We sell battery toys under our own label through toy chains and have them made under contract. For next season we want a toy car that turns itself into a dinosaur: an off-road pick-up that drives about, rears up into a standing tyrannosaur, then folds down and drives on.

1. It changes both ways by itself, with no remote and no help from a hand. The rise takes at most 10 s, and a full round of driving, rising, standing and folding at most 25 s.
2. As a car it runs on hard indoor floors at 0.3 m/s or more. When it meets a wall or chair leg it gets away on its own.
3. The car fits in 220 x 110 x 105 mm (length, width, height). The dinosaur stands at least 150 mm tall.
4. Mass with cells is at most 400 g.
5. It runs on three AA cells (4.5 V, IEC LR6). The cell door opens only with a tool, and its screw stays with the door. One switch stops everything.
6. It is for children of three and up, to EN 71-1 and EN 62115. Children will push the standing toy down, twist its legs and hold it in mid-change. It must take that and carry on. No piece comes off at a pull of 90 N.
7. It has lights in the legs, behind the windscreen and on the back, and it roars.
8. In the carton, the running gap round the drive underneath is covered. A parent takes the cover off by hand.
9. We need 200,000 a year.
10. This is a low-priced toy, so cost decides between two answers that both work.

The maker is a general toy factory with a toolroom, plastics moulding, spraying, printing, soldering and hand assembly lines. It buys from the usual local trades: wire and strip goods, turned and headed metal, circuit boards, motors, fasteners, textiles and packaging.

---

**What the rise asks for**

The toy must lift its own weight, slowly, on 4.5 V. At the limit of 400 g it weighs 3.9 N. I take its centre of mass 45 mm ahead of the rear axle, on a wheelbase of 118 mm, so the front wheels carry 3.9 x 45/118 = 1.5 N.

The body rears about the rear axle while two legs, hinged 42 mm ahead of that axle, push the front wheels down. At the start their lever is 76 mm, so the hips need 1.5 x 76 = 114 N mm. As the body goes over the rear wheels the load falls, so the start is the worst point.

To bring the body up 60 degrees with the front wheels on the floor, the legs swing 84.8 degrees. The wheels then stand 76 mm apart and the roof lamps 168 mm high.

**One motor that never reverses**

Two motors, one for driving and one for lifting, would be the direct answer. They need a second gearbox, a reversing circuit and end switches. In a low-priced toy I would rather pay for moulded gears. One 130-size brushed motor turns one way and feeds two trains.

The first train drives a turret under the chest. Its ratio is 3 x 3.6 x 2.2 = 23.8, so at 8,200 rpm the 19.2 mm wheels turn at 345 rpm, or 0.35 m/s. The turret is free to swivel. While the wheels grip, their common axle keeps it straight. Against a wall they slip, and the same torque swings the turret until they pull another way. A bumper switch and steering would need the reversing that I have just avoided.

The drive wheels stand at least 0.6 mm below the road wheels, so they carry the front of the car. As the chest rises they leave the floor. Driving and lifting therefore hardly ever load the motor together.

**A cam, because the car must stay down to drive**

The second train, about 2,800:1 through a worm, turns a shaft once in 20.5 s. A crank on that shaft would be simplest. But the drive wheels leave the floor once the lift has moved about 0.1 mm. With a stroke of 9.5 mm a crank stays within that for some 24 degrees, or 1.4 s of driving. A cam gives each phase its share:

- driving, 115 degrees, 6.5 s
- rising, 135 degrees, 7.7 s
- standing, 40 degrees, 2.3 s
- folding, 70 degrees, 4 s

The rise starts slowly, where the weight bears most.

**One sliding yoke moves everything**

The cam pushes a roller tappet, and the tappet pushes an acetal yoke forward 9.5 mm. Two racks on the yoke turn hip pinions of 6.4 mm pitch radius. A 4 x 3 mm flat steel bar keeps the legs in step.

The same stroke tips the head through a crank 13.4 mm long (41.5 degrees) and throws the tail over through one of 7.3 mm (81 degrees). The head's pin runs in closed eyes, because a hand will press on the snout. The jaw drops by its own weight and is pushed shut on folding. A tab on each leg lifts the arm.

The hips ask 114/6.4 = 18 N at the racks, and the return spring starts at about 5 N. With dry slides, at a friction of 0.28, I estimate 31 N at the yoke and 0.17 N m at the cam. If the train passes 9%, the motor gives 0.17/2,800/0.09 = 0.7 mN m. It gives about 1 mN m at its best efficiency and 3 at stall. A friction of 0.4 would double the need, so teeth, pins and slides are greased.

**Hands on the standing toy**

The worm's lead angle is 5.7 degrees, so it holds any pose without a brake. That makes a rigid lift dangerous. A hand that presses 30 N on the head, 50 mm ahead of the rear axle, puts 20 N on the front wheels. At a lever of 64 mm that is about 200 N at the racks.

So the tappet pushes through a spring of 2.5 N/mm, fitted 14.2 mm short: 36 N, above the lift's need. It takes the whole stroke at 60 N. The toy folds under the hand and stands up again. If it is held up while it should fold, the roller just leaves the cam.

Two more releases cover the rest. A sprung face clutch slips at about 0.36 N m on a blocked cam. Sprung dogs at each hip give at about 0.35 N m when one leg is forced.

**Materials and tools at 200,000 a year**

This volume pays for hardened moulds, so nearly every plastic piece is injection moulded.

- Body, legs, head, chassis and gearbox are ABS, mostly with 1.5 mm walls and about one degree of draft. Windows and seams that face sideways need slides. Legs are open on the inside so that one core forms them.
- Gears, cam, yoke, hip hubs and turret cage are acetal, because they slide.
- Windscreen, dome and thigh windows are polycarbonate, road tyres polypropylene and drive tyres TPE.
- Round shafts are steel of 2 to 3 mm, most of them knurled where they are pressed into plastic. They turn in moulded holes; at these loads ball bearings would be wasted money.
- Springs are coiled wire. Cell contacts are stamped and nickel-plated.

The turret's cover is a polypropylene ring that pushes onto the chassis.

**Cells, board and wires**

The cells lie across the car between the rear axle and the turret. A captive M2.5 screw holds the door and runs in a steel nut, which is heat-staked in its pocket. The slide switch is rated 0.5 A. Play takes 0.45 A, and a stalled motor draws 1.1 A in all until a fuse trips, so the switch doesn't carry the supply. A transistor on the sound board does, in the minus wire: a MOSFET for at least 3 A that is fully on at 2.5 V. The switch feeds its gate from the plus wire, where a resistor of 4.7 kilohms draws 4.5/4,700 = 1 mA. A diode and a resettable 0.75 A fuse lie in the plus wire, and the motor has a fuse of its own.

Motor, switch, speaker, 3 mm lamps, plugs and sockets, gear pins, the door's screw and nut, washers and the 21 equal tapping screws are bought. The leads of cell contacts, switch and speaker are soldered; motor, lamps and dome plug in. The wires to legs, head and tail cross near the hinges in loose loops.

**Building it and opening it**

1. Nut, contacts, switch, speaker and board go into the lower chassis.
2. The gearbox is filled on its side, closed with four screws and dropped in.
3. Arms and legs follow. Then the yoke drops in with the legs on their stops and the cam's lobe forward, where only one tooth fits.
4. Mouth, tail, rear deck and upper chassis close the body with four screws from below.
5. Cab, rear wheels, cells and transit ring come last.

For service, with the toy standing so that the head is clear, the chassis screws free the top with the tail; the dome's lead is then unplugged.

**Check against the brief**

1. Rise 7.7 s, round 20.5 s: met by calculation with good cells.
2. Speed 0.35 m/s: met by calculation. Getting away from obstacles: to be tested, also on smooth floors.
3. Car about 196 x 99 x 91 mm, dinosaur 168 mm: met.
4. Mass 395 g with cells of 23 g each: an estimate from the volumes, only 5 g under the limit, so not shown yet. It must be worked out again with the boards' components, and the toy is to be weighed; if it is over, walls must get thinner.
5. Three AA cells, door with captive screw: met. One switch: missed so far. The ratings hold by calculation, with 1 mA on a switch for 0.5 A and at most 1.1 A on a transistor for 3 A, but the transistor is still to be laid out with the rest of the board, under 7. If it fails closed, the toy runs on until the cells are out, so this fault belongs in the tests under 6. The switch needs a life test too.
6. Standards, rough handling and the 90 N pull: to be tested, first on glued pieces.
7. Lights and roar: missed so far. Lamps, speaker, boards and wires have their places; the components on the boards, among them the sound chip, the dome's light and the supply's transistor, are still to be laid out, and the model doesn't have them. The light on the back faces down and to the rear while the toy stands.
8. Transit cover: met for the gap, which runs from 32.2 to 34.4 mm across, under a ring from 30 to 46.2 mm. Taking it off by hand rests on an estimated grip of 6 N, which is to be tested.
9. 200,000 a year: the processes suit it, but the output isn't shown. Mould cavities, cycle times and assembly hours are still to be worked out.
10. Cost: not costed. One motor saves electronics, but the lift has many small pieces to assemble. It must be priced against the two-motor answer before moulds are ordered.

Three weak spots stay open. The standing pose lasts only 2.3 s; the buyer has yet to say whether that is enough, and a longer one needs a new cam. The standing centre of mass lies, by my estimate, only some 20 mm ahead of the rear axle, so a push from the front may tip the toy back. Against that, the rear deck needs a foot that meets the floor further behind the axle, or mass must move forward. The wires at hips, neck and tail bend on every round and need a life test.

design.py (build123d, millimetres) builds the pieces and their assembly, and ends with product, the parts list, where each made piece names the folder of its shop programs. Its other words: bodies: what moves as one, the first standing still; joins: how the copies of a body hold; joints: a tree, each at 0 in the pose drawn; after: joints that move first; holds_by: the pair that keeps a setting, or hand, or load; loose: taken away before the rest moves; flexible: thin and springy; loops: pins that close a linkage; couples: gears, screws, belts and cables; followers: pushed along until they touch; rolls: how it runs on the floor; springs: their two ends; cables: drawn only; order: each copy with the way it comes from, and how far; show: about six seconds of the product at work; along: threaded on before the wire is fixed; yearly: how many are made in a year; spec: the ratings, loads, sizes and flows of such a product; turn: leaves its place by turning; drives: what moves each axis. Part 1 of 4:

FILE: design.py
"""Self-transforming dinosaur car: one motor drives a bump-and-go turret and a cam that stands the car up."""

import functools
import itertools
import math

from build123d import *


# Body pieces are drawn as they lie in the car: x forward from the rear axle, y to the left, z up from the floor.
WALL = 1.5
DRAFT = 1.0
GRIP, ABS_GRIP, PP_GRIP = 0.05, 0.03, 0.09  # interference of a press fit; of knurled steel in ABS; in PP
PLAY = 0.2  # running clearance of a moulded hole
GLUE = 0.05

# Axes, as (x, z)
WHEEL_D = 42
WHEELBASE = 118
REAR_AXLE = (0, WHEEL_D / 2)
FRONT_AXLE = (WHEELBASE, WHEEL_D / 2)
HIP = (42, 32)
NECK = (107, 37)
JAW = (94.5, 38.7)
SHOULDER = (73, 35)
TAIL = (-9, 66)
TURRET_X = 71.5

# Travel from car to dinosaur
PITCH = 60
NECK_SWING = 41.5
TAIL_SWING = 81
JAW_SWING = 10
ARM_SWING = 26

# Tapping screws and steel pins
SCREW_D = 2.2
SCREW_L = 6.5
PILOT_D = 1.75
CLEAR_D = 2.5
HEAD_ROOM_D = 4.8
BOSS_D = 4.4
GEAR_PIN_D = 2
HINGE_PIN_D = 2.5
HINGE_BORE = HINGE_PIN_D - 0.04
PEG_D = 2.6
LAMP_D = 3  # 3 mm leaded LED


# ---------------------------------------------------------------- drawing aids
C = "on curve"  # third entry of an outline point that a curve passes through


def side(p, y):
    return Vector(p[0], y, p[1])


def plan(p, z):
    return Vector(p[0], p[1], z)


def front(p, x):
    return Vector(x, p[0], p[1])


def polar(centre, radius, degrees):
    return (centre[0] + radius * math.cos(math.radians(degrees)), centre[1] + radius * math.sin(math.radians(degrees)))


def rect(u0, u1, v0, v1):
    return [(u0, v0), (u1, v0), (u1, v1), (u0, v1)]


def both(half):
    """A plan outline from its left half."""
    return half + [(p[0], -p[1], *p[2:]) for p in reversed(half) if p[1]]


def regular(centre, radius, count, phase=0):
    return [polar(centre, radius, phase + 360 * k / count) for k in range(count)]


def normals(points):
    """The inward normal of each side of an outline."""
    sides = list(zip(points, points[1:] + points[:1]))
    hand = math.copysign(1, sum(a[0] * b[1] - b[0] * a[1] for a, b in sides))
    return [(hand * (a[1] - b[1]) / math.dist(a[:2], b[:2]), hand * (b[0] - a[0]) / math.dist(a[:2], b[:2])) for a, b in sides]


def inset(points, by):
    """The outline moved inward, by one distance or by one for each side."""
    ways, by, out = normals(points), by if isinstance(by, list) else [by] * len(points), []
    for k, p in enumerate(points):
        (ax, ay), (bx, by_), da, db = ways[k - 1], ways[k], by[k - 1], by[k]
        cross, dot = ax * by_ - ay * bx, ax * bx + ay * by_
        if dot > 0.8:
            du, dv = ((a + b) * (da + db) / 2 / (1 + dot) for a, b in ((ax, bx), (ay, by_)))
        else:
            du, dv = (da * by_ - db * ay) / cross, (db * ax - da * bx) / cross
        out.append((p[0] + du, p[1] + dv, *p[2:]))
    return out


def outline(view, points, level):
    corners = [k for k, p in enumerate(points) if len(p) == 2]
    edges = []
    for a, b in zip(corners, corners[1:] + [corners[0] + len(points)]):
        run = [view(points[k % len(points)], level) for k in range(a, b + 1)]
        edges.append(Edge.make_line(*run) if len(run) == 2 else Edge.make_three_point_arc(*run) if len(run) == 3 else Edge.make_spline(run))
    return Wire(edges)


def block(view, levels, wall=0.0, r=0.0):
    """A ruled loft through (level, outline) pairs, its edges rounded by r except at the foot. With wall: the room inside it."""
    if wall:
        spans = []
        for (h0, low), (h1, high) in zip(levels, levels[1:]):
            steps = [(q[0] - p[0], q[1] - p[1]) for p, q in zip(low, high)]
            spans.append([math.hypot(1, ((a[0] + b[0]) * n[0] + (a[1] + b[1]) * n[1]) / 2 / (h1 - h0)) for a, b, n in zip(steps, steps[1:] + steps[:1], normals(low))])
        (h0, low), (h1, high) = levels[-2:]
        t = 1 - wall / abs(h1 - h0)
        levels = levels[:-1] + [(h0 + (h1 - h0) * t, [(p[0] + (q[0] - p[0]) * t, p[1] + (q[1] - p[1]) * t, *p[2:]) for p, q in zip(low, high)])]
        leans = [[max(pair) for pair in zip(spans[max(k - 1, 0)], spans[min(k, len(spans) - 1)])] for k in range(len(levels))]
        levels = [(h, inset(points, [wall * s for s in lean])) for (h, points), lean in zip(levels, leans)]
    wires = [outline(view, points, h) for h, points in levels]
    solid = Solid.make_loft(wires, ruled=True)
    if r and not wall:
        solid = solid.fillet(r, [e for e in solid.edges() if min(wires[0].distance_to(e @ 0.5), *(w.distance_to(e @ 0.5) for w in wires[1:-1]), 1) > 0.01])
    return solid


def drafted(points, foot, top, draft=DRAFT):
    """The two levels of an outline that tapers from foot to top."""
    return [(foot, points), (top, inset(points, abs(top - foot) * math.tan(math.radians(draft))))]


def pad(view, points, foot, top, draft=DRAFT, r=0.0):
    return block(view, drafted(points, foot, top, draft), r=r)


def prism(view, points, start, end):
    return Solid.extrude(Face(outline(view, points, start)), view((0, 0), end) - view((0, 0), start))


def post(view, at, d, foot, top, draft=0.6, r=0.0):
    """A round boss or hole, d across at its foot."""
    start, way = view(at, foot), view(at, top) - view(at, foot)
    taper, plane = way.length * math.tan(math.radians(draft)), Plane(start, z_dir=way)
    solid = Solid.make_cone(d / 2, d / 2 - taper, way.length, plane) if draft else Solid.make_cylinder(d / 2, way.length, plane)
    return solid.fillet(r, [solid.edges().filter_by(GeomType.CIRCLE).sort_by(Axis(start, way))[-1]]) if r else solid


def rod(view, at, d, start, end):
    return post(view, at, d, start, end, 0)


def lead_in(view, at, d, mouth, way):
    """The chamfer at the mouth of a hole that runs in the given way (+1 or -1)."""
    return post(view, at, d + 0.7, mouth - way * 0.05, mouth + way * 0.45, 45)


def stroke(line, width):
    """The outline of a groove or rib along a polyline."""
    ways = [((a[1] - b[1]) / math.dist(a, b), (b[0] - a[0]) / math.dist(a, b)) for a, b in zip(line, line[1:])]
    mitres = [tuple((a[i] + b[i]) * width / 2 / (1 + a[0] * b[0] + a[1] * b[1]) for i in (0, 1)) for a, b in zip(ways[:1] + ways, ways + ways[-1:])]
    return [(p[0] + m[0], p[1] + m[1]) for p, m in zip(line, mitres)] + [(p[0] - m[0], p[1] - m[1]) for p, m in zip(line, mitres)][::-1]


def slot(a, b, width):
    """The outline of a slot with round ends."""
    way = math.degrees(math.atan2(b[1] - a[1], b[0] - a[0]))
    return [(*polar(end, width / 2, way + turn + k * 90), *[C] * (k == 1)) for end, turn in ((b, -90), (a, 90)) for k in range(3)]


def flip(shape):
    return shape.mirror(Plane.XZ)


def pair(*shapes):
    """The shapes and their mirror images on the right."""
    return [*shapes, *(flip(s) for s in shapes)]


def union(*shapes):
    return shapes[0].fuse(*shapes[1:])


def below(line, depth=-40):
    """All that lies under a side-view line, across the whole width."""
    return prism(side, [(line[0][0], depth), *line, (line[-1][0], depth)], -90, 90)


def raised(line, by):
    return [(x, z + by, *curve) for x, z, *curve in line]


def join(*shapes):
    add([solid for shape in shapes for solid in shape.solids()])


def cut(*shapes):
    add([solid for shape in shapes for solid in shape.solids()], mode=Mode.SUBTRACT)


# ---------------------------------------------------------------- the lift
# A cam slides the yoke forward, through a roller tappet and an overload spring. The yoke's racks swing the hips; its eyes turn the head's crank, and its fork the tail's.
HIP_MODULE, HIP_TEETH = 0.8, 16
HIP_RADIUS = HIP_MODULE * HIP_TEETH / 2


def hip_angle(pitch):
    """How far the legs are swung down when the body is pitched and the front wheels stand on the floor."""
    reach, drop = FRONT_AXLE[0] - HIP[0], HIP[1] - FRONT_AXLE[1]
    height = HIP[0] * math.sin(math.radians(pitch)) + drop * math.cos(math.radians(pitch))
    return pitch + math.degrees(math.asin(height / math.hypot(reach, drop)) - math.atan2(drop, reach))


HIP_SWING = hip_angle(PITCH)
STROKE = HIP_RADIUS * math.radians(HIP_SWING)
NECK_CRANK = polar(NECK, STROKE / 2 / math.sin(math.radians(NECK_SWING / 2)), 90 + NECK_SWING / 2)
TAIL_CRANK = polar(TAIL, STROKE / 2 / math.sin(math.radians(TAIL_SWING / 2)), 270 - TAIL_SWING / 2)
NOSE_HALF = 18.9  # half width of the chassis between the arms


# ---------------------------------------------------------------- legs
LEG_FOOT = 25  # the blocks of the leg rise from this y, and are trimmed at the rim
LEG_RIM, LEG_RIM_FRONT, LEG_RIM_CAB = 29.3, 27.2, 31.2
LEG_PANEL = [
    (LEG_FOOT, [(23, 22.6), (20.6, 40), (22.6, 52), (28, 55), (56, 50.3), (77, 47.3), (104, 49), (104, 20), (93, 9.3), (68, 9.3), (62, 21.5), (31, 19)]),
    (41, [(24, 24.5), (21.5, 40), (23.8, 50), (28.5, 52.5), (56, 47.5), (77, 45.3), (103, 45.5), (103.5, 21), (92, 15.5), (68.5, 16), (63, 25), (31.5, 21.5)]),
]
LEG_THIGH = [
    (LEG_FOOT, [(26.5, 40), (27.3, 56.5), (29.7, 58.8), (50, 58.8), (58, 46.5), (57, 40)]),
    (37.6, [(27.5, 41), (28.2, 55.3), (30.2, 57.3), (48.8, 57.3), (55.7, 46.7), (55, 41)]),
]
LEG_HAUNCH = drafted([(25, 25), (22.8, 40), (25, 48.5), (37, 50), (41, 46.5), (54, 44), (60.5, 39), (60.5, 30.5), (54.5, 25.8), (32, 22.2)], LEG_FOOT, 42.2, 2)
POD_FOOT = [(23.2, 24.2), (21.9, 40), (25, 51.6), (36.5, 52.6), (41, 47.8), (53, 44.2), (58.3, 39), (58.3, 30.5), (53, 25.2), (31.5, 19.6)]
LEG_POD = [
    (LEG_FOOT, inset(POD_FOOT, -0.25)),
    (38, POD_FOOT),
    (49.3, [(23.8, 27.3), (23.2, 38), (25.5, 42), (36, 41.8), (41, 41.5), (51.5, 41), (54, 39), (54, 30.5), (52.3, 27.8), (32, 21.3)]),
]
LEG_KNEE = [
    (LEG_FOOT, [(59.5, 44), (61.8, 49.6), (75.2, 49.6), (77.5, 45), (73, 30), (70, 11), (63.8, 14), (62.3, 22), (64, 36)]),
    (44.2, [(60.6, 43.8), (62.6, 48), (74, 48), (76, 45), (71, 30), (68.3, 17.5), (64.8, 17.8), (63.8, 22), (66.8, 37)]),
]
KNEE_HOLLOW = [(LEG_FOOT, [(61.4, 43.8), (63, 47.9), (74, 47.9), (75.7, 45), (71.8, 32), (66.2, 37)]), (42.6, [(62.4, 43.9), (63.7, 46.5), (73, 46.5), (74.3, 44.9), (70.2, 33.2), (68.4, 37.5)])]
LEG_STEP = [(30, [(69.5, 11.8), (88, 11.8), (88, 28), (71, 29)]), (46, [(70.5, 16), (86.5, 16), (86.5, 23), (71.8, 23.5)])]
LEG_FENDER = [
    (LEG_FOOT, [(87, 9), (88, 26), (96, 46), (104, 51, C), (118, 53.6, C), (131, 52.6, C), (142.3, 48.3), (155.5, 22.3), (141, 18.3), (131, 10.5)]),
    (47, [(88.5, 14.5), (90.5, 26), (97.5, 42), (104.5, 46.3, C), (118, 48.2, C), (130, 47.4, C), (137.8, 45.8), (149.6, 22.6), (140.6, 20.3), (131, 15)]),
]
LEG_TOE = [
    (LEG_FOOT, [(137, 46.6), (146, 44.2, C), (152.8, 39.3, C), (157.2, 33.2), (156.4, 28.6), (150, 24.8), (143.5, 28)]),
    (42, [(136.9, 38.6), (143, 37.3, C), (148.3, 34.3, C), (151.5, 30.8), (151.1, 28), (148, 26.2), (143.8, 28.8)]),
]
LEG_MIRROR = drafted([(100.3, 52.6), (100.5, 58.7), (107.8, 58.7), (108, 52.6)], LEG_FOOT, 37.6, 2)
MIRROR_STEM = drafted([(100.7, 44), (101.1, 57), (107.2, 57), (107.6, 44)], LEG_FOOT, 34.6, 2)
MIRROR_STALK = [(106, 48), (106, 54.6), (112, 54.2), (114.5, 50.8), (114, 50)]
WELL_FLOOR = 33
WHEEL_WELL = [(56, inset([(94.5, 0), (94, 16), (96.5, 30, C), (105, 40, C), (118, 43.3, C), (131, 39.5, C), (138, 31.5, C), (142, 20), (142, 0)], -0.7)),
              (WELL_FLOOR, [(94.5, 0), (94, 16), (96.5, 30, C), (105, 40, C), (118, 43.3, C), (131, 39.5, C), (138, 31.5, C), (142, 20), (142, 0)])]
THIGH_WINDOW = [(25.6, 27.8), (24.7, 34, C), (26.2, 40.4), (52, 39.6), (52, 29.2), (32.4, 23.2)]
WINDOW_SEAT, WINDOW_T, WINDOW_FLOOR = 46.6, 1.3, 40.6
WINDOW_HOOKS, HOOK_W = [(27.8, 30.6, -1), (50.3, 36.4, 1)], 3  # the edge that each catches, and the way of its barb
THIGH_LAMP = (33, 34.5)
DOOR_PANEL = [(73.5, 29.5), (77.8, 44), (95, 42.5), (89, 27.5)]
THIGH_STUDS = [((33.9, 53.4), 3.4), ((46.8, 51.9), 4.6)]
THIGH_BOLTS, BOLT_Y = (34.7, 44.6), 33
THIGH_RING = (30.6, 43.6)  # x, y
THIGH_CREASE = [(26.5, 47.1), (33, 46.7), (39, 43.2)]
STEP_RIBS, STEP_PEG = (73.7, 84), (79, 17.8)
FENDER_PANEL = [(104.6, 45.2), (109.5, 36.5), (117.5, 36.5), (120.5, 32), (130.5, 32), (135, 45.2)]
FENDER_SLOTS = (114, 124.5)
FENDER_CREASE = [(133, 32), (137.4, 44.6)]
SILL_PANEL = rect(81, 93, 34, 39)
LEG_TAB = rect(80, 88.5, 8.6, 10.4)
LEG_TAB_TIP = 23.2
HOOK_PITCH, HOOK_HOLE = 11.4, 3.4
# Each leg turns on its hub, and a spring of 25 N holds it on two dogs. They pass 0.35 N m, seven times a leg's share of the lift and more than
# the overload spring asks (0.27), so they give only when a leg is forced past its stop or against the other
HIP_SPIGOT_D, HIP_SPIGOT_Y, HIP_POST_END, HIP_SPRING_Y = 10, (28.9, 34.7), 44, 37.4
HIP_DOG_HALF, HIP_DOG_H, HIP_DOG_REACH, HIP_DOG_RAMP = 1.3, 0.9, 4.5, 30
HIP_SPRING = dict(wire=0.8, outer=6.8, active_coils=3.5, free_length=11.2, fitted_length=round(HIP_POST_END - HIP_SPRING_Y, 2), ends="closed")
HIP_RIB_FOOT = 31.5
RELIEF = 0.5


def leg_blocks(wall=0.0):
    rounds = ((LEG_PANEL, 0.8), (LEG_THIGH, 1.2), (LEG_HAUNCH, 0.8), (LEG_KNEE, 0.7), (LEG_STEP, 0.6), (LEG_FENDER, 1.0), (LEG_TOE, 0), (LEG_MIRROR, 1.2), (MIRROR_STEM, 0.6))
    pod = block(side, LEG_POD, wall)
    return [pod if wall else pod.fillet(0.6, pod.faces().sort_by(Axis.Y)[-1].edges())] + [block(side, levels, wall, r) for levels, r in rounds if not wall or levels is not LEG_KNEE]


def window_recess(grow=0.0):
    return pad(side, inset(THIGH_WINDOW, 0.7 - grow), 53, WINDOW_FLOOR - grow)


@functools.cache
def leg_room(wall=WALL):
    return union(*leg_blocks(wall), block(side, KNEE_HOLLOW, wall - WALL)) - block(side, WHEEL_WELL, -wall) - window_recess(wall)


def leg_rim():
    """All that lies inboard of the leg's rim."""
    return union(prism(side, rect(-30, 210, -40, 110), -10, LEG_RIM_FRONT),
                 pad(side, rect(-40, 117, -50, 120), LEG_RIM_FRONT - 1, LEG_RIM, 45),
                 pad(side, rect(56, 114, 28, 125), LEG_RIM - 1, LEG_RIM_CAB, 40))


def hip_dogs(centre, height, reach):
    """A ridge with ramped flanks across the end of the hub's spigot."""
    (x, z), foot, half = centre, HIP_SPIGOT_Y[1], HIP_DOG_HALF - height * math.tan(math.radians(HIP_DOG_RAMP))
    return prism(front, [(foot, z - HIP_DOG_HALF), (foot + height, z - half), (foot + height, z + half), (foot, z + HIP_DOG_HALF)], x - reach, x + reach)


@functools.cache
def make_left_leg():
    with BuildPart() as leg:
        join(*leg_blocks())
        join(pad(side, MIRROR_STALK, LEG_FOOT, 33.4, 2, 0.4))
        # fender panel with two slots, sill panel, door panel
        fender_skin = block(side, LEG_FENDER, -1) - block(side, LEG_FENDER, RELIEF)
        panel = pad(plan, FENDER_PANEL, 58, 44, 2).cut(*(pad(plan, rect(x - 1.6, x + 1.6, 38.3, 44), 43, 59, 2) for x in FENDER_SLOTS))
        cut(panel & fender_skin, pad(plan, stroke(FENDER_CREASE, 0.9), 58, 44, 0) & fender_skin, pad(plan, SILL_PANEL, 52, 44, 2) - block(side, LEG_PANEL, RELIEF), pad(side, DOOR_PANEL, 42, 41 - RELIEF, 5))
        # studs, bolt heads and the ring on the thigh; ribs and peg on the step
        join(*(post(side, at, d, 37, 38.7, 5, 0.5) for at, d in THIGH_STUDS))
        for x in THIGH_BOLTS:
            join(pad(plan, regular((x, BOLT_Y), 3, 6), 57, 58.7, 8), post(plan, (x, BOLT_Y), 3, 58, 59.3, 10, 0.3))
        ring = post(plan, THIGH_RING, 4.4, 43, 54) + pad(plan, rect(THIGH_RING[0] - 0.7, THIGH_RING[0] + 0.7, THIGH_RING[1], 47.9), 43, 54, 0.6)
        join((ring - post(plan, THIGH_RING, 2.3, 55, 42)) & block(side, LEG_POD, -RELIEF))
        cut(pad(plan, stroke(THIGH_CREASE, 0.8), 55, 42.2, 0) - block(side, LEG_POD, 0.35))
        join(pad(side, inset(WHEEL_WELL[1][1], -3), 46.5, 47.7, 12) & prism(side, inset(LEG_FENDER[1][1], 0.9), 40, 50))
        for x in STEP_RIBS:
            join(block(side, [(40, rect(x - 1.6, x + 1.6, 20, 28)), (47.6, rect(x - 1.2, x + 1.2, 20.6, 24.6))], r=0.6), post(side, (x, 22), 3.4, 45, 48.8, 3, 0.6))
        join(post(side, STEP_PEG, 3.4, 44.8, 48.8, 3, 0.7))
        # wheel well, window recess and the open inside
        cut(block(side, WHEEL_WELL), window_recess(), pad(side, THIGH_WINDOW, WINDOW_SEAT, 53, -DRAFT), leg_room(), leg_rim())
        cut(*(pad(side, regular((FRONT_AXLE[0] + s * HOOK_PITCH / 2, FRONT_AXLE[1]), HOOK_HOLE / math.sqrt(2), 4, 45), 30, 34, 0) for s in (-1, 1)))
        # the tab that lifts the arm
        join(block(side, [(LEG_RIM + 0.7, inset(LEG_TAB, -0.1)), (LEG_TAB_TIP, LEG_TAB)]), block(side, [(LEG_RIM, rect(80, 88.5, 9, 12.2)), (32, rect(80.1, 88.4, 11.4, 12.9))]))
        # ribbed hip socket with its notch and spring seat, lamp hole and the holes for the window's hooks
        (shoulder, end), (x, z) = HIP_SPIGOT_Y, HIP
        join(post(side, HIP, HIP_SPIGOT_D + 3.8, LEG_POD[-1][0], shoulder + 0.15) & leg_room(WALL / 2))
        join(*(pad(side, points, 50, HIP_RIB_FOOT, 0.55) & leg_room(WALL / 2) for points in (rect(x - 0.7, x + 0.7, 15, 62), rect(x, 57.5, z - 0.7, z + 0.7))))
        cut(post(side, HIP, HIP_SPIGOT_D + PLAY, shoulder, end + 0.15), lead_in(side, HIP, HIP_SPIGOT_D + PLAY, shoulder + 0.15, 1), hip_dogs(HIP, HIP_DOG_H + 0.25, HIP_DOG_REACH + 0.3))
        cut(rod(side, HIP, BOSS_D + 0.4, end, 39), post(side, HIP, 7.7, WINDOW_FLOOR + 0.1, HIP_SPRING_Y))
        cut(rod(side, THIGH_LAMP, LAMP_D + PLAY, 37, 42), *(prism(side, rect(x, x - way * 2.1, z - HOOK_W / 2 - 0.2, z + HOOK_W / 2 + 0.2), 37, 42) for x, z, way in WINDOW_HOOKS))
    return leg.part


def make_right_leg():
    return mirror(make_left_leg(), Plane.XZ)


CLAW_RIBS = [  # inner y, outer y and the ridge of each toe
    (25.6, 33.6, [(134, 49.2), (146, 46.5, C), (154.6, 41, C), (159.6, 33.6, C), (159, 27.2), (149, 22.2), (138, 24)]),
    (32.4, 39.4, [(134, 46.4), (145, 44, C), (153.2, 39.2, C), (157.9, 32.4, C), (157.4, 26.6), (148.5, 22.7), (138, 24.2)]),
    (38.2, 44.6, [(134, 43.2), (143.5, 41.2, C), (150.8, 37, C), (155.2, 31.4, C), (154.8, 26.3), (148, 23.2), (138, 24.4)]),
]
CLAW_GROOVE = 1.7


def claw_back():
    """All that lies behind the front face of the fender."""
    (y0, foot), (y1, top) = LEG_FENDER
    a, b, c = side(foot[6], y0), side(foot[7], y0), side(top[6], y1)
    return Solid.extrude(Face.make_rect(200, 200, Plane(a, z_dir=(b - a).cross(c - a)).offset(GLUE)), Vector(-70, 0, 0))


@functools.cache
def make_left_claw():
    with BuildPart() as claw:
        for y0, y1, ridge in CLAW_RIBS:
            join(Solid.make_loft([outline(side, inset(ridge, by), y) for y, by in ((y0, CLAW_GROOVE), ((y0 + y1) / 2, 0), (y1, CLAW_GROOVE))]))
        cut(claw_back(), block(side, LEG_TOE, -GLUE), prism(plan, [(120, 0), (120, LEG_RIM_FRONT - 0.3), (170, LEG_RIM_FRONT + 0.5), (170, 0)], 0, 60))
        cut(prism(plan, [(120, 45), (170, 43.6), (170, 50), (120, 50)], 0, 60))
    return claw.part


def make_right_claw():
    return mirror(make_left_claw(), Plane.XZ)


WINDOW_FLUTES = (31, 36, 41, 46)


@functools.cache
def make_left_thigh_window():
    with BuildPart() as window:
        join(pad(side, inset(THIGH_WINDOW, 0.15), WINDOW_SEAT, WINDOW_SEAT + WINDOW_T, 3))
        cut(*(prism(plan, [(x - 0.7, WINDOW_SEAT + WINDOW_T + 0.3), (x, WINDOW_SEAT + WINDOW_T - 0.3), (x + 0.7, WINDOW_SEAT + WINDOW_T + 0.3)], 20, 45) for x in WINDOW_FLUTES))
        root, catch = WINDOW_SEAT + 0.1, WINDOW_FLOOR - WALL - 0.1
        hook = [(-1.3, root), (-1.05, catch - 1.5), (-0.35, catch - 1.5), (0.5, catch - 0.3), (0.5, catch), (-0.05, catch), (-0.05, root)]
        for x, z, way in WINDOW_HOOKS:
            join(prism(plan, [(x + way * u, y) for u, y in hook], z - HOOK_W, z + HOOK_W) & pad(side, rect(x - 3, x + 3, z - HOOK_W / 2, z + HOOK_W / 2), root, 36, 0.6))
    return window.part


def make_right_thigh_window():
    return mirror(make_left_thigh_window(), Plane.XZ)


# ---------------------------------------------------------------- head
ROOF = 83.3
CAB = [
    (28, both([(46, 30.6), (110.6, 30.4), (113.4, 26.6), (121.3, 0, C)])),
    (55.5, both([(46.5, 28.5), (109.8, 28.3), (112.5, 25.2), (120.3, 0, C)])),
    (ROOF, both([(47, 26.2), (89, 26), (91, 22.6), (96, 0, C)])),
]
CAB_RIM = [(20, 90), (55.8, 90), (61, 45), (63.7, 41), (72, 34.4), (81.4, 34.8), (89, 44.3), (95, 47.3, C), (101, 46, C), (105.2, 41), (106.2, 41), (111.8, 48.2),
           (128, 43.8, C), (147, 40.4), (156.5, 39.4), (162, 36.6), (166, 37.6), (200, 37.6)]
BONNET = [(104, 27.1, 59.3), (122, 25.7, 60), (137, 25, 59.1), (151, 23.9, 56.8), (168, 20.5, 52)]  # x, half width, crown
GRILLE = [(28, both([(100, 34), (157, 26.5), (161.2, 18), (163.3, 0, C)])), (44, both([(100.5, 33.5), (156, 25.5), (160.3, 17), (162.3, 0, C)])),
          (62, both([(101, 33), (148.5, 21.5), (152.8, 12), (154.3, 0, C)]))]
BUMPER = [(30, both([(146.5, 24.8), (158.5, 23.8), (163.2, 21.5), (166, 0, C)])), (42.2, both([(149, 24.3), (157.6, 23), (162, 20.2), (164.6, 0, C)]))]
BONNET_PANEL = both([(123.5, 15.5), (156, 12.8)])
BONNET_CHEEK = [(121.8, 49.2), (127, 54, C), (136, 56, C), (152, 55), (152.3, 43.6), (147, 43), (134, 45.3, C)]
VENT = [(126.5, 14.3), (128.8, 8.2), (147, 8.8), (148.2, 10.4), (147, 12.2)]
VENT_BARS = (133.7, 139.3, 144)
EYE = [(50, [(139.5, 22.6), (151, 23.2), (151, 16), (141, 18.5)]), (55.8, [(143.8, 20.4), (148.6, 21), (149.2, 18), (144.2, 19.6)])]
BONNET_HEM = 2.4
NOSTRIL = (153, 9.3)
COWL_RIBS, COWL_PITCH = 9, 2.1
GRILLE_BARS, GRILLE_BAR = (-8.4, -2.8, 2.8, 8.4), (2.9, 47, 52)  # y of each; width, foot, top
HEADLIGHT = [(14.8, 52.6), (18.2, 51.6), (21, 47.6), (16.8, 47.6)]
FOG_LAMP, FOG_LAMP_D = (17.5, 44.6), 5
SIDE_WINDOW = [(86, 75), (73.1, 76.4), (71.6, 69.4), (76.4, 60), (94.2, 57.3), (96.5, 61.4)]
SIDE_SEAMS = [[(69, 69.5), (75, 58.2), (96, 54.8), (99.5, 59.5)], [(96, 53.3), (83, 53.8), (77.5, 49), (68.3, 49), (68.3, 54.5), (58, 54.5)],
              [(70.3, 81), (66.3, 71), (66.3, 55.5)], [(64.8, 81), (61.8, 71), (61.8, 55.5)]]
ROOF_STUD = (60, 21.9)
ROOF_PANEL, ROOF_SINK = both([(54, 18), (63.5, 12.4), (71, 12.4), (87, 8.4)]), 0.4
CHEEK_CREASE = [(123, 23.4), (126.5, 20.2), (133.5, 17.6)]
WINDSCREEN = both([(91.9, 22.2), (111.9, 24.5), (116.1, 0, C)]) + [(97, 0, C)]
RACK_PEG, RACK_SCREW = (88, 15.5), (82, 19.6)
PALATE_SCREWS, PALATE_SEAT = [(154.7, 8), (124.5, 14.5)], 40


def bonnet(wall=0.0):
    sections = []
    for x, half, crown in BONNET:
        w, top = half - wall, crown - wall
        rise = [(w + 0.6, 29), (w, top - 6), (w, top - 1.5), (w / 2, top), (0, top)]
        halves = [Edge.make_bezier(*(Vector(x, s * y, z) for y, z in rise[::s])) for s in (1, -1)]
        sections.append(Wire([*halves, Edge.make_line((x, -rise[0][0], 29), (x, rise[0][0], 29))]))
    return Solid.make_loft(sections) & block(plan, GRILLE, wall)


@functools.cache
def cab_room(wall=WALL):
    return union(block(plan, CAB, wall), bonnet(wall), block(plan, BUMPER, wall))


def windscreen_seat():
    return pad(plan, inset(WINDSCREEN, -0.3), 90, 50, 0.3) - block(plan, CAB, 0.7)


@functools.cache
def make_cab():
    with BuildPart() as cab:
        join(block(plan, CAB))
        fillet(cab.faces().sort_by(Axis.Z)[-1].edges(), 1)
        join(bonnet(), block(plan, BUMPER, r=0.7))
        # bonnet: centre panel, cheeks and their creases, vents, eyes, nostrils and cowl ribs
        low, high, higher = bonnet(-RELIEF), bonnet(-0.7), bonnet(-1.4)
        join(low & pad(plan, BONNET_PANEL, 54, 63, 3), *pair(high & pad(side, BONNET_CHEEK, 16.3, 28, 3)))
        join(bonnet(-0.9) & below(raised(CAB_RIM[11:15], BONNET_HEM)))
        vent = pad(plan, VENT, 54, 63, 1).cut(pad(plan, inset(VENT, 0.9), 63.5, 53, 1).cut(*(pad(plan, stroke([(x - 1.2, 16), (x + 1.2, 6)], 1.1), 52, 64, 1) for x in VENT_BARS)))
        join(*pair(higher & vent, block(plan, EYE), post(plan, NOSTRIL, 3, 54.5, 57, 10, 0.5)))
        cut(*pair(pad(plan, stroke(CHEEK_CREASE, 1), 63, 50, 0.6) - bonnet(0.4)))
        cowl = [(k - (COWL_RIBS - 1) / 2) * COWL_PITCH for k in range(COWL_RIBS)]
        join(*(pad(plan, rect(118.2, 122.3, y - 0.55, y + 0.55), 58.8, 60.45 - y * y / 130, 5) for y in cowl))
        # nose: grille bars, headlights and fog lamps
        width, foot, top = GRILLE_BAR
        join(*(high & pad(front, slot((y, foot), (y, top), width), 154, 164, 2) for y in GRILLE_BARS))
        join(*pair(high & pad(front, HEADLIGHT, 152.6, 162, 2), post(front, FOG_LAMP, FOG_LAMP_D, 156, 162.8, 2, 1.4)))
        # cab sides: window, seams; studs and sunk panel on the roof
        core = block(plan, CAB, RELIEF)
        cut(*pair(*(pad(side, points, 32, 24, 0) - core for points in (SIDE_WINDOW, *(stroke(line, 0.9) for line in SIDE_SEAMS)))))
        join(*pair(post(plan, ROOF_STUD, 3.6, ROOF - 0.5, ROOF + 1.1, 5, 0.4)))
        cut(pad(plan, ROOF_PANEL, ROOF + 0.1, ROOF - ROOF_SINK, 30))
        # open inside and the seat of the windscreen
        cut(cab_room() - pad(plan, inset(ROOF_PANEL, -1.2), ROOF - WALL + 0.1, ROOF - WALL - ROOF_SINK, 45), below(CAB_RIM))
        cut(windscreen_seat(), pad(plan, inset(WINDSCREEN, 1.3), 90, 50, 0.6))
        # bosses for the palate, ribs over the jaw's pegs, holes for the rack
        inside = cab_room(WALL / 2)
        join(*pair(*(post(plan, at, BOSS_D, PALATE_SEAT + WALL, 61, -0.6) & inside for at in PALATE_SCREWS), jaw_keeper() & inside))
        cut(*pair(*(post(plan, at, PILOT_D, PALATE_SEAT + WALL - 0.1, 51) for at in PALATE_SCREWS),
                  rod(plan, RACK_PEG, PEG_D + PLAY, ROOF - 3, ROOF + 1), rod(plan, RACK_SCREW, CLEAR_D, ROOF - 3, ROOF + 1)))
    return cab.part


def jaw_keeper():
    """Two ribs from the cab's side: one shuts the jaw's notch, the other is the jaw's open stop."""
    over_peg, over_vane = JAW[1] + JAW_PEG_D / 2 + PLAY, JAW[1] + JAW_VANE[2] / 2
    ribs = []
    for x, foot in ((JAW[0], over_peg), (JAW[0] + JAW_VANE[0] + 0.8, over_vane)):
        profile = [(21.9, foot), (23.9, foot), (24.3, 47.6), (30, 48.2), (30, 84), (22.7, 84), (21.3, 83.5)]
        ribs.append(prism(front, profile, x - 2, x + 2) & pad(plan, rect(x - 0.8, x + 0.8, 15, 35), foot, 86, -0.5))
    return union(*ribs)


@functools.cache
def make_windscreen():
    with BuildPart() as glass:
        join(block(plan, CAB, -0.5) - block(plan, CAB, 0.7 - GLUE))
        add(pad(plan, inset(WINDSCREEN, 0.1), 50, 90, 0), mode=Mode.INTERSECT)
        cut(prism(plan, rect(80, 130, -30, 30), ROOF - 0.2, 95))
    return glass.part


RACK = [(ROOF, both([(90.6, 9.6), (76, 14.2), (71, 14.2), (71, 26), (93.2, 25.8), (98.6, 21.5), (99.6, 0, C)])),
        (ROOF + 3.6, both([(90.9, 10), (76.2, 14.6), (71.5, 14.7), (71.5, 24.2), (92.4, 23.8), (96.6, 20.2), (97.8, 0, C)]))]
RACK_WALL = 1.3
RACK_LAMPS, RACK_LAMP_X, RACK_AXIS_Z = (-10.2, 0, 10.2), 94.6, RACK[1][0] - 0.3
RACK_LAMP = [(-3.3, 0), (-2.2, 2, C), (0, 2.7), (0, 3), (1, 3), (1, 2.6), (2, 1.6, C), (2.4, 0)]  # bullet, bezel and lens: along x, radius
RACK_TUBE = (74, 90, 19.6, 2.3)  # from x, to x, y, radius
RACK_RAMP = [(63.5, ROOF), (63.5, ROOF + 0.6), (72, ROOF + 3.3), (72, ROOF)]


def rack_lamp(y):
    profile = [(RACK_LAMP_X + u, y + r, *curve) for u, r, *curve in RACK_LAMP]
    return Solid.revolve(Face(outline(plan, profile, RACK_AXIS_Z)), 360, Axis((0, y, RACK_AXIS_Z), (1, 0, 0)))


def rack_sleeves(wall=0.0):
    x0, x1, y, _ = RACK_TUBE
    return pair(block(plan, [(RACK_AXIS_Z - 1, rect(x0 + 4, x1 - 4, y - 3.3, y + 3.3)), (RACK_AXIS_Z + 3, rect(x0 + 4.4, x1 - 4.4, y - 2.4, y + 2.4))], wall, 1.2))


@functools.cache
def make_roof_rack():
    x0, x1, y, r = RACK_TUBE
    tube = rod(front, (y, RACK_AXIS_Z), 2 * r, x0, x1)
    with BuildPart() as rack:
        join(block(plan, RACK, r=1.1), *map(rack_lamp, RACK_LAMPS), *rack_sleeves(), *pair(tube.fillet(r - 0.3, tube.edges().filter_by(GeomType.CIRCLE))))
        join(*pair(*(prism(side, RACK_RAMP, y0, y1) & pad(plan, rect(62, 74, y0, y1), ROOF, ROOF + 4, 3) for y0, y1 in ((15.5, 17.5), (23, 25.4)))))
        join(*pair(pad(plan, rect(63.6, 71.8, 16.5, 24), ROOF, ROOF + 0.9, 3)))
        cut(block(plan, RACK, RACK_WALL), *rack_sleeves(RACK_WALL))
        cut(*(post(plan, (RACK_LAMP_X, at), 2.6, ROOF + 1, ROOF + 4.7, 3, 0.9) for at in RACK_LAMPS))
        join(*pair(pad(plan, rect(92, 97.6, 4.35, 5.85), ROOF + 2.6, ROOF + 0.1)))
        cut(prism(plan, rect(60, 110, -30, 30), ROOF - 5, ROOF))
        # pegs and screw bosses
        join(*pair(post(plan, RACK_PEG, PEG_D + 0.8, ROOF + 2.6, ROOF, 1), post(plan, RACK_PEG, PEG_D, ROOF + 0.1, ROOF - 2.4, 0, 0.4), post(plan, RACK_SCREW, BOSS_D, ROOF + 5.3, ROOF, 0.7)))
        cut(*pair(post(plan, RACK_SCREW, PILOT_D, ROOF - 0.1, ROOF + 5.45)))
    return rack.part


PALATE = [(50, both([(112.8, 23.6), (150, 21.3), (157, 18.6), (159.8, 0, C)])), (38.6, both([(114, 22.6), (150, 20.6), (156.4, 18), (159.2, 0, C)])),
          (35, both([(123, 15), (149.6, 14), (153.6, 12), (155.3, 0, C)]))]
PALATE_RIM = [(80, 49), (112, 49), (128, 45.5), (147, 42), (200, 42)]
UPPER_TEETH = [(152.8, 19.7, 29.4), (140.8, 20.4, 29.5), (131.5, 20.8, 29.9)]  # tips
CHEEK_PLATE = (19.4, 21.2)  # y
JAW_PEG_D, JAW_VANE = 4, (-5.5, 7.8, 2)  # the vane on the jaw's peg: from, to, thickness
CAB_LAMP, CAB_LAMP_Z = (127, 0), 46
PALATE_LUGS = [  # outer y and side outline of the two swellings at the hinge
    (23.4, [(107.4, 47), (107.2, 43), (114, 38.8), (120.5, 39.4), (122.4, 45)]),
    (22.6, [(104.4, 40.4), (103.8, 36), (106.4, 33.8), (112.6, 33.6), (116.4, 40.6), (110, 44)]),
]
THROAT = [(37, both([(130.5, 16), (143.5, 15), (147.6, 7)])), (20.6, both([(133, 11), (139.4, 10), (141.4, 5.2)]))]
GULLET, GULLET_FLOOR = ((145.2, 0), (147, 0), 10.8), 22.4  # the slot through it


def tooth_root(x):
    """The teeth follow the bonnet's rising edge."""
    return 40.2 + (UPPER_TEETH[0][0] - x) / 9


def neck_plate():
    """The palate's side plate: neck bearing, notch for the jaw and horn for the crank pin."""
    notch, (hx, hz) = JAW_PEG_D / 2 + PLAY / 2, NECK_CRANK
    return [(90.4, 42), (90.6, 36.5), (92.3, 34.6), (104, 33.4), (112.8, 33.4), (116.6, 40.4), (116.2, 47.5), (hx + 4, hz - 1), (hx + 2.2, hz + 2.8), (hx - 2, hz + 2.8), (hx - 3.2, hz),
            (JAW[0] + notch + 0.2, 42), (JAW[0] + notch, JAW[1]), (JAW[0], JAW[1] - notch, C), (JAW[0] - notch, JAW[1]), (JAW[0] - notch - 0.1, 42)]


def lamp_wire_slot():
    # the lamp's pair of wires is glued in it with the lamp
    return pad(plan, rect(110, CAB_LAMP[0], -1, 1), 50, 39.5, 0.6)


def leaning_plate(profile, y0, y1, foot, top):
    """A plate in the side view, y0 to y1 thick at the level foot, with draft toward top."""
    return prism(side, profile, y0 - 1, y1 + 1) & pad(plan, rect(-60, 200, y0, y1), foot, top, 0.55)


@functools.cache
def make_palate():
    with BuildPart() as palate:
        join(block(plan, PALATE), block(plan, THROAT, r=1.2))
        for x, y, tip in UPPER_TEETH:
            join(*pair(block(plan, [(tooth_root(x), [(x - 3.7, y - 1.7), (x + 3.5, y - 2), (x + 3.3, y + 0.7), (x, y + 2.4), (x - 3.5, y + 1.3)]),
                                    (tip + 0.5, [(x - 1.4, y - 0.6), (x + 1.4, y - 0.7), (x + 1.3, y + 0.8), (x, y + 1.5), (x - 1.3, y + 1)])], r=0.7)))
        cut(block(plan, PALATE, WALL), block(plan, THROAT, WALL))
        cut(pad(plan, slot(*GULLET), 40, GULLET_FLOOR, 0.6))
        add(below(PALATE_RIM), mode=Mode.INTERSECT)
        join(*pair(leaning_plate(neck_plate(), *CHEEK_PLATE, 54, 30), *(block(side, drafted(points, CHEEK_PLATE[1] - 0.5, y, 12), r=0.9) for y, points in PALATE_LUGS)))
        # the neck pin's hole runs out through the swellings
        cut(rod(side, NECK, HINGE_BORE, -25, 25), rod(side, NECK_CRANK, HINGE_BORE, -25, 25))
        # screw seats and the socket of the cab lamp
        join(*pair(*(post(plan, at, HEAD_ROOM_D + 2.6, 35, PALATE_SEAT + WALL, 1) & block(plan, PALATE) for at in PALATE_SCREWS)), post(plan, CAB_LAMP, LAMP_D + 3.6, 36, CAB_LAMP_Z))
        for at in PALATE_SCREWS:
            cut(*pair(post(plan, at, HEAD_ROOM_D, 34, PALATE_SEAT, 1), rod(plan, at, CLEAR_D, 38, 43), post(plan, at, BOSS_D + 0.3, PALATE_SEAT + WALL, 44, -1)))
        cut(post(plan, CAB_LAMP, LAMP_D + 0.8 + PLAY, CAB_LAMP_Z + 1, CAB_LAMP_Z - 1, 0), post(plan, CAB_LAMP, 3.3, CAB_LAMP_Z, 37), lamp_wire_slot())
    return palate.part


# The jaw is drawn open.
JAW_TUB = [(50, both([(80, 27), (147.5, 27), (154.4, 20)])), (0, both([(81, 21.8), (145.5, 21.8), (151.3, 16)]))]
JAW_DISC_R = 7
JAW_TOP = [(60, JAW[1]), (JAW[0] - JAW_DISC_R, JAW[1]), (*polar(JAW, JAW_DISC_R, 100), C), polar(JAW, JAW_DISC_R, 30), (105, 34.6), (110.6, 31.3), (116, 33.6), (118.5, 33),
           (125.4, 38), (126.5, 38.4, C), (127.3, 37.5), (128.5, 24.6), (131, 22.6), (135, 27.4), (136, 27.8, C), (136.7, 27.1), (138.8, 20.6),
           (145.5, 27.4), (146.5, 27.7, C), (147.2, 27), (149, 16.6), (152, 13.4), (190, 13.4)]
JAW_BOTTOM = [(60, JAW[1]), (JAW[0] - JAW_DISC_R, JAW[1]), (*polar(JAW, JAW_DISC_R, 225), C), polar(JAW, JAW_DISC_R, 280), (100, 31), (107, 14.5), (131.5, 4.5), (160, 14.2)]
JAW_FLOOR = [(70, 31.3), (131.6, 6.2), (160, 15.9)]
JAW_RIDGES = [(122.5, 15, 36), (134.3, 9.5, 25.5), (142.6, 11, 24)]  # x, foot and top of the swelling under each tooth
JAW_FLAT = 23.3
FRONT_TOOTH = (8.6, 23)  # y, tip


def jaw_side(z):
    (z1, high), (z0, low) = JAW_TUB
    return low[0][1] + (high[0][1] - low[0][1]) * (z - z0) / (z1 - z0)


def jaw_room(wall=WALL):
    return block(plan, JAW_TUB, wall) - below([(x, z - WALL + wall) for x, z in JAW_FLOOR])


def jaw_flat(y0, y1):
    return prism(front, [(y0, JAW[1]), (y0 + 0.16, 23), (y1 + 0.16, 23), (y1, JAW[1])], JAW[0] + JAW_VANE[0], JAW[0] + JAW_VANE[1])


def jaw_vane():
    back, ahead, thick = JAW_VANE
    peg = post(side, JAW, JAW_PEG_D, 25, CHEEK_PLATE[0] + 0.2, 0, 0.4)  # it ends inside the palate's plate, 1.4 from the yoke
    return union(peg, leaning_plate(rect(JAW[0] + back, JAW[0] + ahead, JAW[1] - thick / 2, JAW[1] + thick / 2), CHEEK_PLATE[1] + 0.1, 25.2, 37, 41))

@functools.cache
def make_jaw():
    with BuildPart() as jaw:
        join(block(plan, JAW_TUB))
        for x, foot, top in JAW_RIDGES:
            waist, proud = foot + 5, jaw_side(top) - 0.15
            join(*pair(block(plan, [(z, [(x + lean - w, jaw_side(z) - 0.3), (x + lean + w, jaw_side(z) - 0.3), (x + lean, y, C)])
                                    for z, lean, w, y in ((foot, -1.5, 0.8, jaw_side(foot) - 0.1), (waist, -1, 4.2, proud - 0.1), (top, 1.5, 1.5, proud + 0.1))])))
        cut(jaw_room(), below(JAW_BOTTOM))
        add(below(JAW_TOP), mode=Mode.INTERSECT)
        y, tip = FRONT_TOOTH
        join(*pair(block(plan, [(11, rect(147.3, 150.8, y - 4, y + 4)), (tip, rect(148.6, 150.4, y - 0.9, y + 0.9))], r=0.7)))
        # holes for the driver; pivot pegs with their vanes, over a flat on each wall
        cut(*pair(rod(plan, PALATE_SCREWS[1], HEAD_ROOM_D + 0.4, 4, 14), jaw_flat(JAW_FLAT - 3, JAW_FLAT + 0.05)))
        join(*pair(jaw_vane(), (jaw_flat(JAW_FLAT, 26) & block(plan, JAW_TUB, 0.3) & below(JAW_TOP)) - below(JAW_BOTTOM)))
    return jaw.part


# ---------------------------------------------------------------- rear deck and tail
DECK_TOP = 66
DECK = [(30, both([(-30.6, 26.4), (-27.6, 29.4), (40, 28.9), (55, 25)])), (56.5, both([(-28.8, 24), (-25.2, 27.8), (40, 27.6), (54.5, 24.6)])),
        (61, both([(-27, 22), (-23.2, 26.2), (39.8, 26.4), (54.3, 24.2)])), (DECK_TOP, both([(-19.8, 19.4), (-17, 22.5), (39.5, 24), (54, 22.5)]))]
DECK_FRONT = [(55, both([(36, 27.2), (54, 25), (68.6, 24.5)])), (71.5, both([(47, 22.8), (54, 22), (67.6, 21.4)]))]
DECK_HUMP = [(66, both([(44.5, 17.5), (67.4, 17.5)])), (75.5, both([(49.5, 13), (66.8, 13)])), (79.5, both([(54.5, 7.5), (65.5, 7.5)]))]
DECK_FIN = [(63.2, rect(-2, 25, 21.2, 24.4)), (73.8, rect(10, 12, 21.6, 23.4))]
REAR_FENDER = [  # three steps, each a side outline at two widths
    [(22, [(-30.2, 28), (-29.2, 52), (-5, 57.2, C), (19.3, 54.6), (20, 28)]), (32.5, [(-29.8, 28), (-28.6, 50.4), (-5, 55.4, C), (18.8, 53), (19.6, 28)])],
    [(22.5, [(-25.5, 28.2), (-23.8, 50.5), (-3, 55, C), (18.3, 52), (19.2, 28.2)]), (38, [(-25, 28.2), (-23, 47.8), (-3, 52.3, C), (17.6, 49.3), (18.8, 28.2)])],
    [(23, [(-24.6, 28.4), (-22.4, 48), (-3, 53.2, C), (17, 49.8), (18.3, 28.4)]), (46.8, [(-23.8, 28.4), (-21, 42.6), (-3, 47, C), (14.4, 44), (16.6, 28.4)])],
]
DECK_RIM = [(-70, 35), (-20.3, 35), (-17.8, 38.6), (-3, 43, C), (12, 40.6), (14.3, 38.8), (16.8, 39.2), (20.6, 50), (21.2, 58.7), (44, 58.7), (58, 67.3), (70, 68.3), (110, 68.3)]
DECK_TAIL_NOTCH = [(-25, 20), (-22.6, 45), (22.6, 45), (25, 20)]
DECK_SLOTS = [(-19.5, -12), (3.5, 13.5), (25.5, 38.5)]  # recesses along the sides
DECK_OVALS = [((45, 62.6), (49.5, 65.2), 2.4), ((56.5, 69), (63.5, 69.6), 1.4)]  # and on the shoulders
DECK_CORNER = rect(-19.6, -13.9, 16.4, 22)
HUMP_PANEL = [(52.5, 12.2), (55.8, 8.6), (64.4, 8.6), (65.2, 12.2)]
DECK_BAR, DECK_BAR_D, DECK_BAR_HALF = (-19.3, 65.5), 3, 10.6
DECK_LOUVRES = 5
DECK_HATCH = both([(-17.2, 12.2), (0.5, 12.2)])
HINGE_LUGS, HINGE_LUG_R = ((12, 14.6), (16.2, 18.8)), 4.3
DECK_SCREWS = [(8, 0), (36, 0)]
TAIL_WIRE_HOLE, TAIL_WIRE_SLIT = ((-2, -17.2), 3), 1.1


def raked(p, y):
    """The side view, leaning in toward the top for draft."""
    return Vector(p[0], y - (p[1] - 40) * 0.04, p[1])


def deck_blocks(wall=0.0):
    return [block(plan, DECK, wall), block(plan, DECK_FRONT, wall, 0.8), block(plan, DECK_HUMP, wall), *pair(*(block(raked, levels, wall, 0.8) for levels in REAR_FENDER))]


@functools.cache
def deck_room(wall=WALL):
    return union(*deck_blocks(wall))


def tail_wire_way(foot, top):
    """A hole for the dome's lead, and the slit by which it is laid in from the hatch."""
    (x, y), d = TAIL_WIRE_HOLE
    return [rod(plan, (x, y), d, foot, top), prism(plan, rect(x - TAIL_WIRE_SLIT / 2, x + TAIL_WIRE_SLIT / 2, y, -11), foot, top)]


def deck_rim():
    return union(below(DECK_RIM), prism(front, DECK_TAIL_NOTCH, -70, -24))


@functools.cache
def make_rear_deck():
    with BuildPart() as deck:
        join(*deck_blocks(), *pair(block(plan, DECK_FIN, r=0.5)))
        # fin ribs, side recesses, corner panels and louvres, the hump's panels, and the tailgate panel with its bar
        join(*pair(*(block(plan, [(63, rect(x - 1.2, x + 1.2, 23, 24.9)), (top, rect(x - 0.9, x + 0.9, 23, 24.2))], r=0.3) for x, top in ((5.5, 67.8), (11, 71.5), (16.5, 67.8)))))
        core = block(plan, DECK, RELIEF)
        cut(*pair(*(pad(plan, rect(x0, x1, 25, 28), 68, 59.6, 1) - core for x0, x1 in DECK_SLOTS)))
        cut(*pair(*(pad(side, slot(*oval), 28, 21, 0) - block(plan, DECK_FRONT, RELIEF) - block(plan, DECK, -0.01) for oval in DECK_OVALS)))
        cut(*pair(pad(plan, DECK_CORNER, 66.4, 62, 1) - pad(plan, inset(DECK_CORNER, 0.9), 66.5, 61, -1) - core, pad(plan, HUMP_PANEL, 80, 74, 1) - block(plan, DECK_HUMP, RELIEF)))
        cut(*pair(*(pad(plan, rect(-26, -21.2, 11.5 + 2 * k, 12.6 + 2 * k), 68, 60, 1) - core for k in range(DECK_LOUVRES))))
        cut(pad(plan, both([(-25.8, 9.4), (-21, 9.4)]), 68, 60, 2) - core)
        join(rod(side, DECK_BAR, DECK_BAR_D, -DECK_BAR_HALF, DECK_BAR_HALF), *pair(pad(plan, rect(-21.4, -17.3, DECK_BAR_HALF - 0.1, 14.4), 63.6, 67.3, 3, 0.5)))
        cut(deck_room(), deck_rim(), pad(plan, DECK_HATCH, 69, 62))
        cut(block(plan, HOOD, -PLAY), *tail_wire_way(62, 68))
        join(*pair(*(rod(side, TAIL, 2 * HINGE_LUG_R, y0, y1) & prism(plan, rect(-20, 0, 0, 30), 62.9, 75) for y0, y1 in HINGE_LUGS)))
        join(*pair(pad(plan, rect(TAIL[0] - 2.2, TAIL[0] + 2.2, HINGE_LUGS[0][0] + 0.1, 26), DECK_TOP - 1, DECK_TOP - 2.5, 5) & block(plan, DECK, WALL / 2)))  # ribs under the hinge pin
        cut(rod(side, TAIL, HINGE_PIN_D + PLAY, -30, 30))
        cut(*(rod(plan, at, CLEAR_D, 62, 68) for at in DECK_SCREWS))
    return deck.part


TAIL_SKIRT = [(58, both([(-18, 30.9), (54.6, 29.6)])), (82, both([(-17, 25.2), (52.6, 23.8)]))]
TAIL_SPINE = [(72, both([(-16, 23.6), (47.5, 23), (62.4, 11.8), (73.5, 11), (76.6, 15), (87.6, 9.3)])),
              (86.3, both([(-15.6, 20.5), (46.5, 20.2), (61.5, 10), (74, 9.3), (77, 13), (86.4, 8.2)])),
              (90, both([(-15.3, 17.8), (46, 17.6), (60.8, 6.8), (74.8, 5.6), (78, 8.6), (85.4, 6.4)]))]
TAIL_BACK = [(-13.5, 67.5), (10, 90)]  # the rear slope
TAIL_RIM = [(-50, 66), (-13.6, 66), (-13, 63.6), (-11, 62), (-4, 62.3), (13, 76.7), (54, 77.6), (55.6, 84), (130, 84.4)]
TAIL_FLOOR = 75.6
TAIL_WELL = [(93, both([(-30, 19.9), (2, 19.7), (8, 16.6), (45.5, 16.4)])), (TAIL_FLOOR, both([(-29, 19.5), (1.8, 19.3), (7.6, 15.8), (40, 15.6)]))]
TAIL_GAP = [(-30, 11.2), (0, 11.2), (0, 19.2), (-7.4, 19.2), (-7.4, 26.5), (-30, 26.5)]  # clears the deck's lugs
TAIL_RIBS = [12 + 7.4 * k for k in range(5)]
TAIL_FIELD, TAIL_CREST = both([(44, 13.6), (56, 6.6)]), 90.4
TAIL_PLATE, TAIL_PLATE_HOLES = both([(63.7, 1.7), (60.7, 3.6), (60.7, 4.9), (76, 1.6)]), ((67.3, 2.6), (72, 2.1))  # x, diameter
WELL_RIBS = (-10, -3.4, 3.4, 10)
TAIL_EAR = (9.3, 11.1)
DOME_X, DOME_D, DOME_H, DOME_WALL = 23, 29.6, 12.5, 1.3
DISH_D, DISH_DROP = 33, 0.9
DOME_SEAT = TAIL_FLOOR - DISH_DROP
DOME_TAB_W, DOME_BARB = 5, 0.45
DOME_PEGS, DOME_BOARD_Z = [(DOME_X, s * 6) for s in (1, -1)], DOME_SEAT + 1.5
COVER = [(0.5, -24.9), (7, -24.9), (7.4, -20.4), (14, -20.4), (14, -14.6), (0.5, -14.6)]
COVER_TOP, COVER_T, COVER_SCREW = TAIL_FLOOR - WALL, 1.8, (3.7, -22.4)
DUCT = [(0, -17.2), (10.8, -17.2), (10.8, -5)]  # the wires' way under the cover
DUCT_GRIP = (2.4, 5)  # beside the screw, a ridge clamps them against the tail
DOME_WIRE_SLOT = ((11.5, -7.4), (12.3, -5), 2.6)


def tail_back(wall=0.0):
    (x0, z0), (x1, z1) = TAIL_BACK
    dx, dz, drop = x1 - x0, z1 - z0, wall * math.dist(*TAIL_BACK) / (x1 - x0)
    return prism(side, [(x0 - dx, z0 - dz - drop), (x1 + dx, z1 + dz - drop), (x0 - dx, z1 + dz)], -40, 40)


@functools.cache
def tail_body(wall=0.0):
    return union(block(plan, TAIL_SKIRT, wall, 0.8), block(plan, TAIL_SPINE, wall)) - tail_back(wall)


def tail_ear():
    """Side wall of the centre panel: it carries the hinge pin and the crank pin."""
    cx, cz = TAIL_CRANK
    return [(cx - 2.9, cz + 0.6), (cx - 2, cz - 2.2), (cx + 1, cz - 2.8), (TAIL[0] + 3.4, TAIL[1] - 2), (-1, 74.6), (-5.6, 74.6), (-14.7, 66.1)]


@functools.cache
def make_tail():
    with BuildPart() as tail:
        join(tail_body())
        for x in TAIL_RIBS:
            join(*pair(block(plan, [(81, rect(x - 1, x + 1, 19, 23.6)), (84.6, rect(x - 0.8, x + 0.9, 19, 23.2)), (88.6, rect(x + 0.2, x + 0.8, 17.5, 19.4))])))
        cut(tail_body(WALL) - pad(plan, inset(TAIL_FIELD, -1), 90.1 - WALL, 90 - WALL - RELIEF, 45), below(TAIL_RIM))
        # the well of the dome, which runs back into the centre panel
        join(block(plan, TAIL_WELL, -WALL) & tail_body())
        join(post(plan, (DOME_X, 0), DISH_D, COVER_TOP + 0.1, DOME_SEAT - WALL, 10), *(post(plan, p, 4, COVER_TOP, DOME_SEAT - WALL - 1.8, 8, 1.2) for p in DOME_PEGS))
        cut(block(plan, TAIL_WELL), post(plan, (DOME_X, 0), DOME_D + 1.1, TAIL_FLOOR + 0.1, DOME_SEAT, 3))
        windows = {a: rect(DOME_D / 2 - 1.9, DOME_D / 2 + (0.45 if a % 180 else 0.05), -DOME_TAB_W / 2 - 0.3, DOME_TAB_W / 2 + 0.3) for a in (0, 90, 180, 270)}
        cut(*(prism(plan, points, 70, DOME_SEAT + 0.1).rotate(Axis.Z, a).moved(Pos(DOME_X, 0)) for a, points in windows.items()), prism(plan, slot(*DOME_WIRE_SLOT), 70, DOME_SEAT + 0.1))
        for p in DOME_PEGS:
            join(post(plan, p, 3.2, DOME_SEAT - 0.1, DOME_BOARD_Z), post(plan, p, 1.85, DOME_BOARD_Z - 0.1, DOME_BOARD_Z + 2, 0, 0.4))
        cut(*pair(pad(plan, TAIL_GAP, 60, 80, -0.6)))
        cut(*(pad(plan, both([(x, 6), (x + 1.6, 6)]), 77, 69, 2) & tail_back(RELIEF) for x in (-11.6, -8.8)), pad(plan, both([(-3, 6), (-1.2, 6)]), 77, TAIL_FLOOR - RELIEF, 2))
        join(*(block(plan, [(TAIL_FLOOR, rect(39, 41, y - 1, y + 1)), (86, rect(42.4, 43.6, y - 0.7, y + 0.7))]) for y in WELL_RIBS))
        join(*pair(leaning_plate(tail_ear(), *TAIL_EAR, 76, 55)))
        # ribs on the inside
        inside = tail_body(WALL / 2)
        ribs = [rect(60.3, 61.7, -12, 12), rect(61, 86, -0.7, 0.7), rect(44.5, 61, 4.3, 5.7), rect(44.5, 61, -5.7, -4.3)]
        join(*(pad(plan, points, 90, 85, 0.6) & inside for points in ribs), *pair(*(pad(plan, rect(x - 0.8, x + 0.8, 17.2, 28), 90, 78.5, 0.6) & inside for x in (17, 43))))
        # sunk field with its pad, swallow-tail plate, and a slot down each rear slope
        cut(pad(plan, TAIL_FIELD, 90.1, 90 - RELIEF, 10))
        join(pad(plan, both([(47.5, 4.6), (53.5, 4.6)]), 89.4, TAIL_CREST, 10), pad(plan, TAIL_PLATE, 89.9, TAIL_CREST, 8))
        cut(*(post(plan, (x, 0), d, 90.6, 90, 8) for x, d in TAIL_PLATE_HOLES), *pair(pad(plan, rect(-6.4, 0.8, 21.6, 24), 84, 72, 1) & tail_back(0.3)))
        # the hinge pin's hole runs out through both skirts
        cut(rod(side, TAIL, HINGE_BORE, -35, 35), rod(side, TAIL_CRANK, HINGE_BORE, -12, 12))
        # boss for the wire cover
        join(post(plan, COVER_SCREW, BOSS_D, COVER_TOP, 88, -0.6) & inside)
        cut(post(plan, COVER_SCREW, PILOT_D, COVER_TOP - 1, 80.2))
    return tail.part
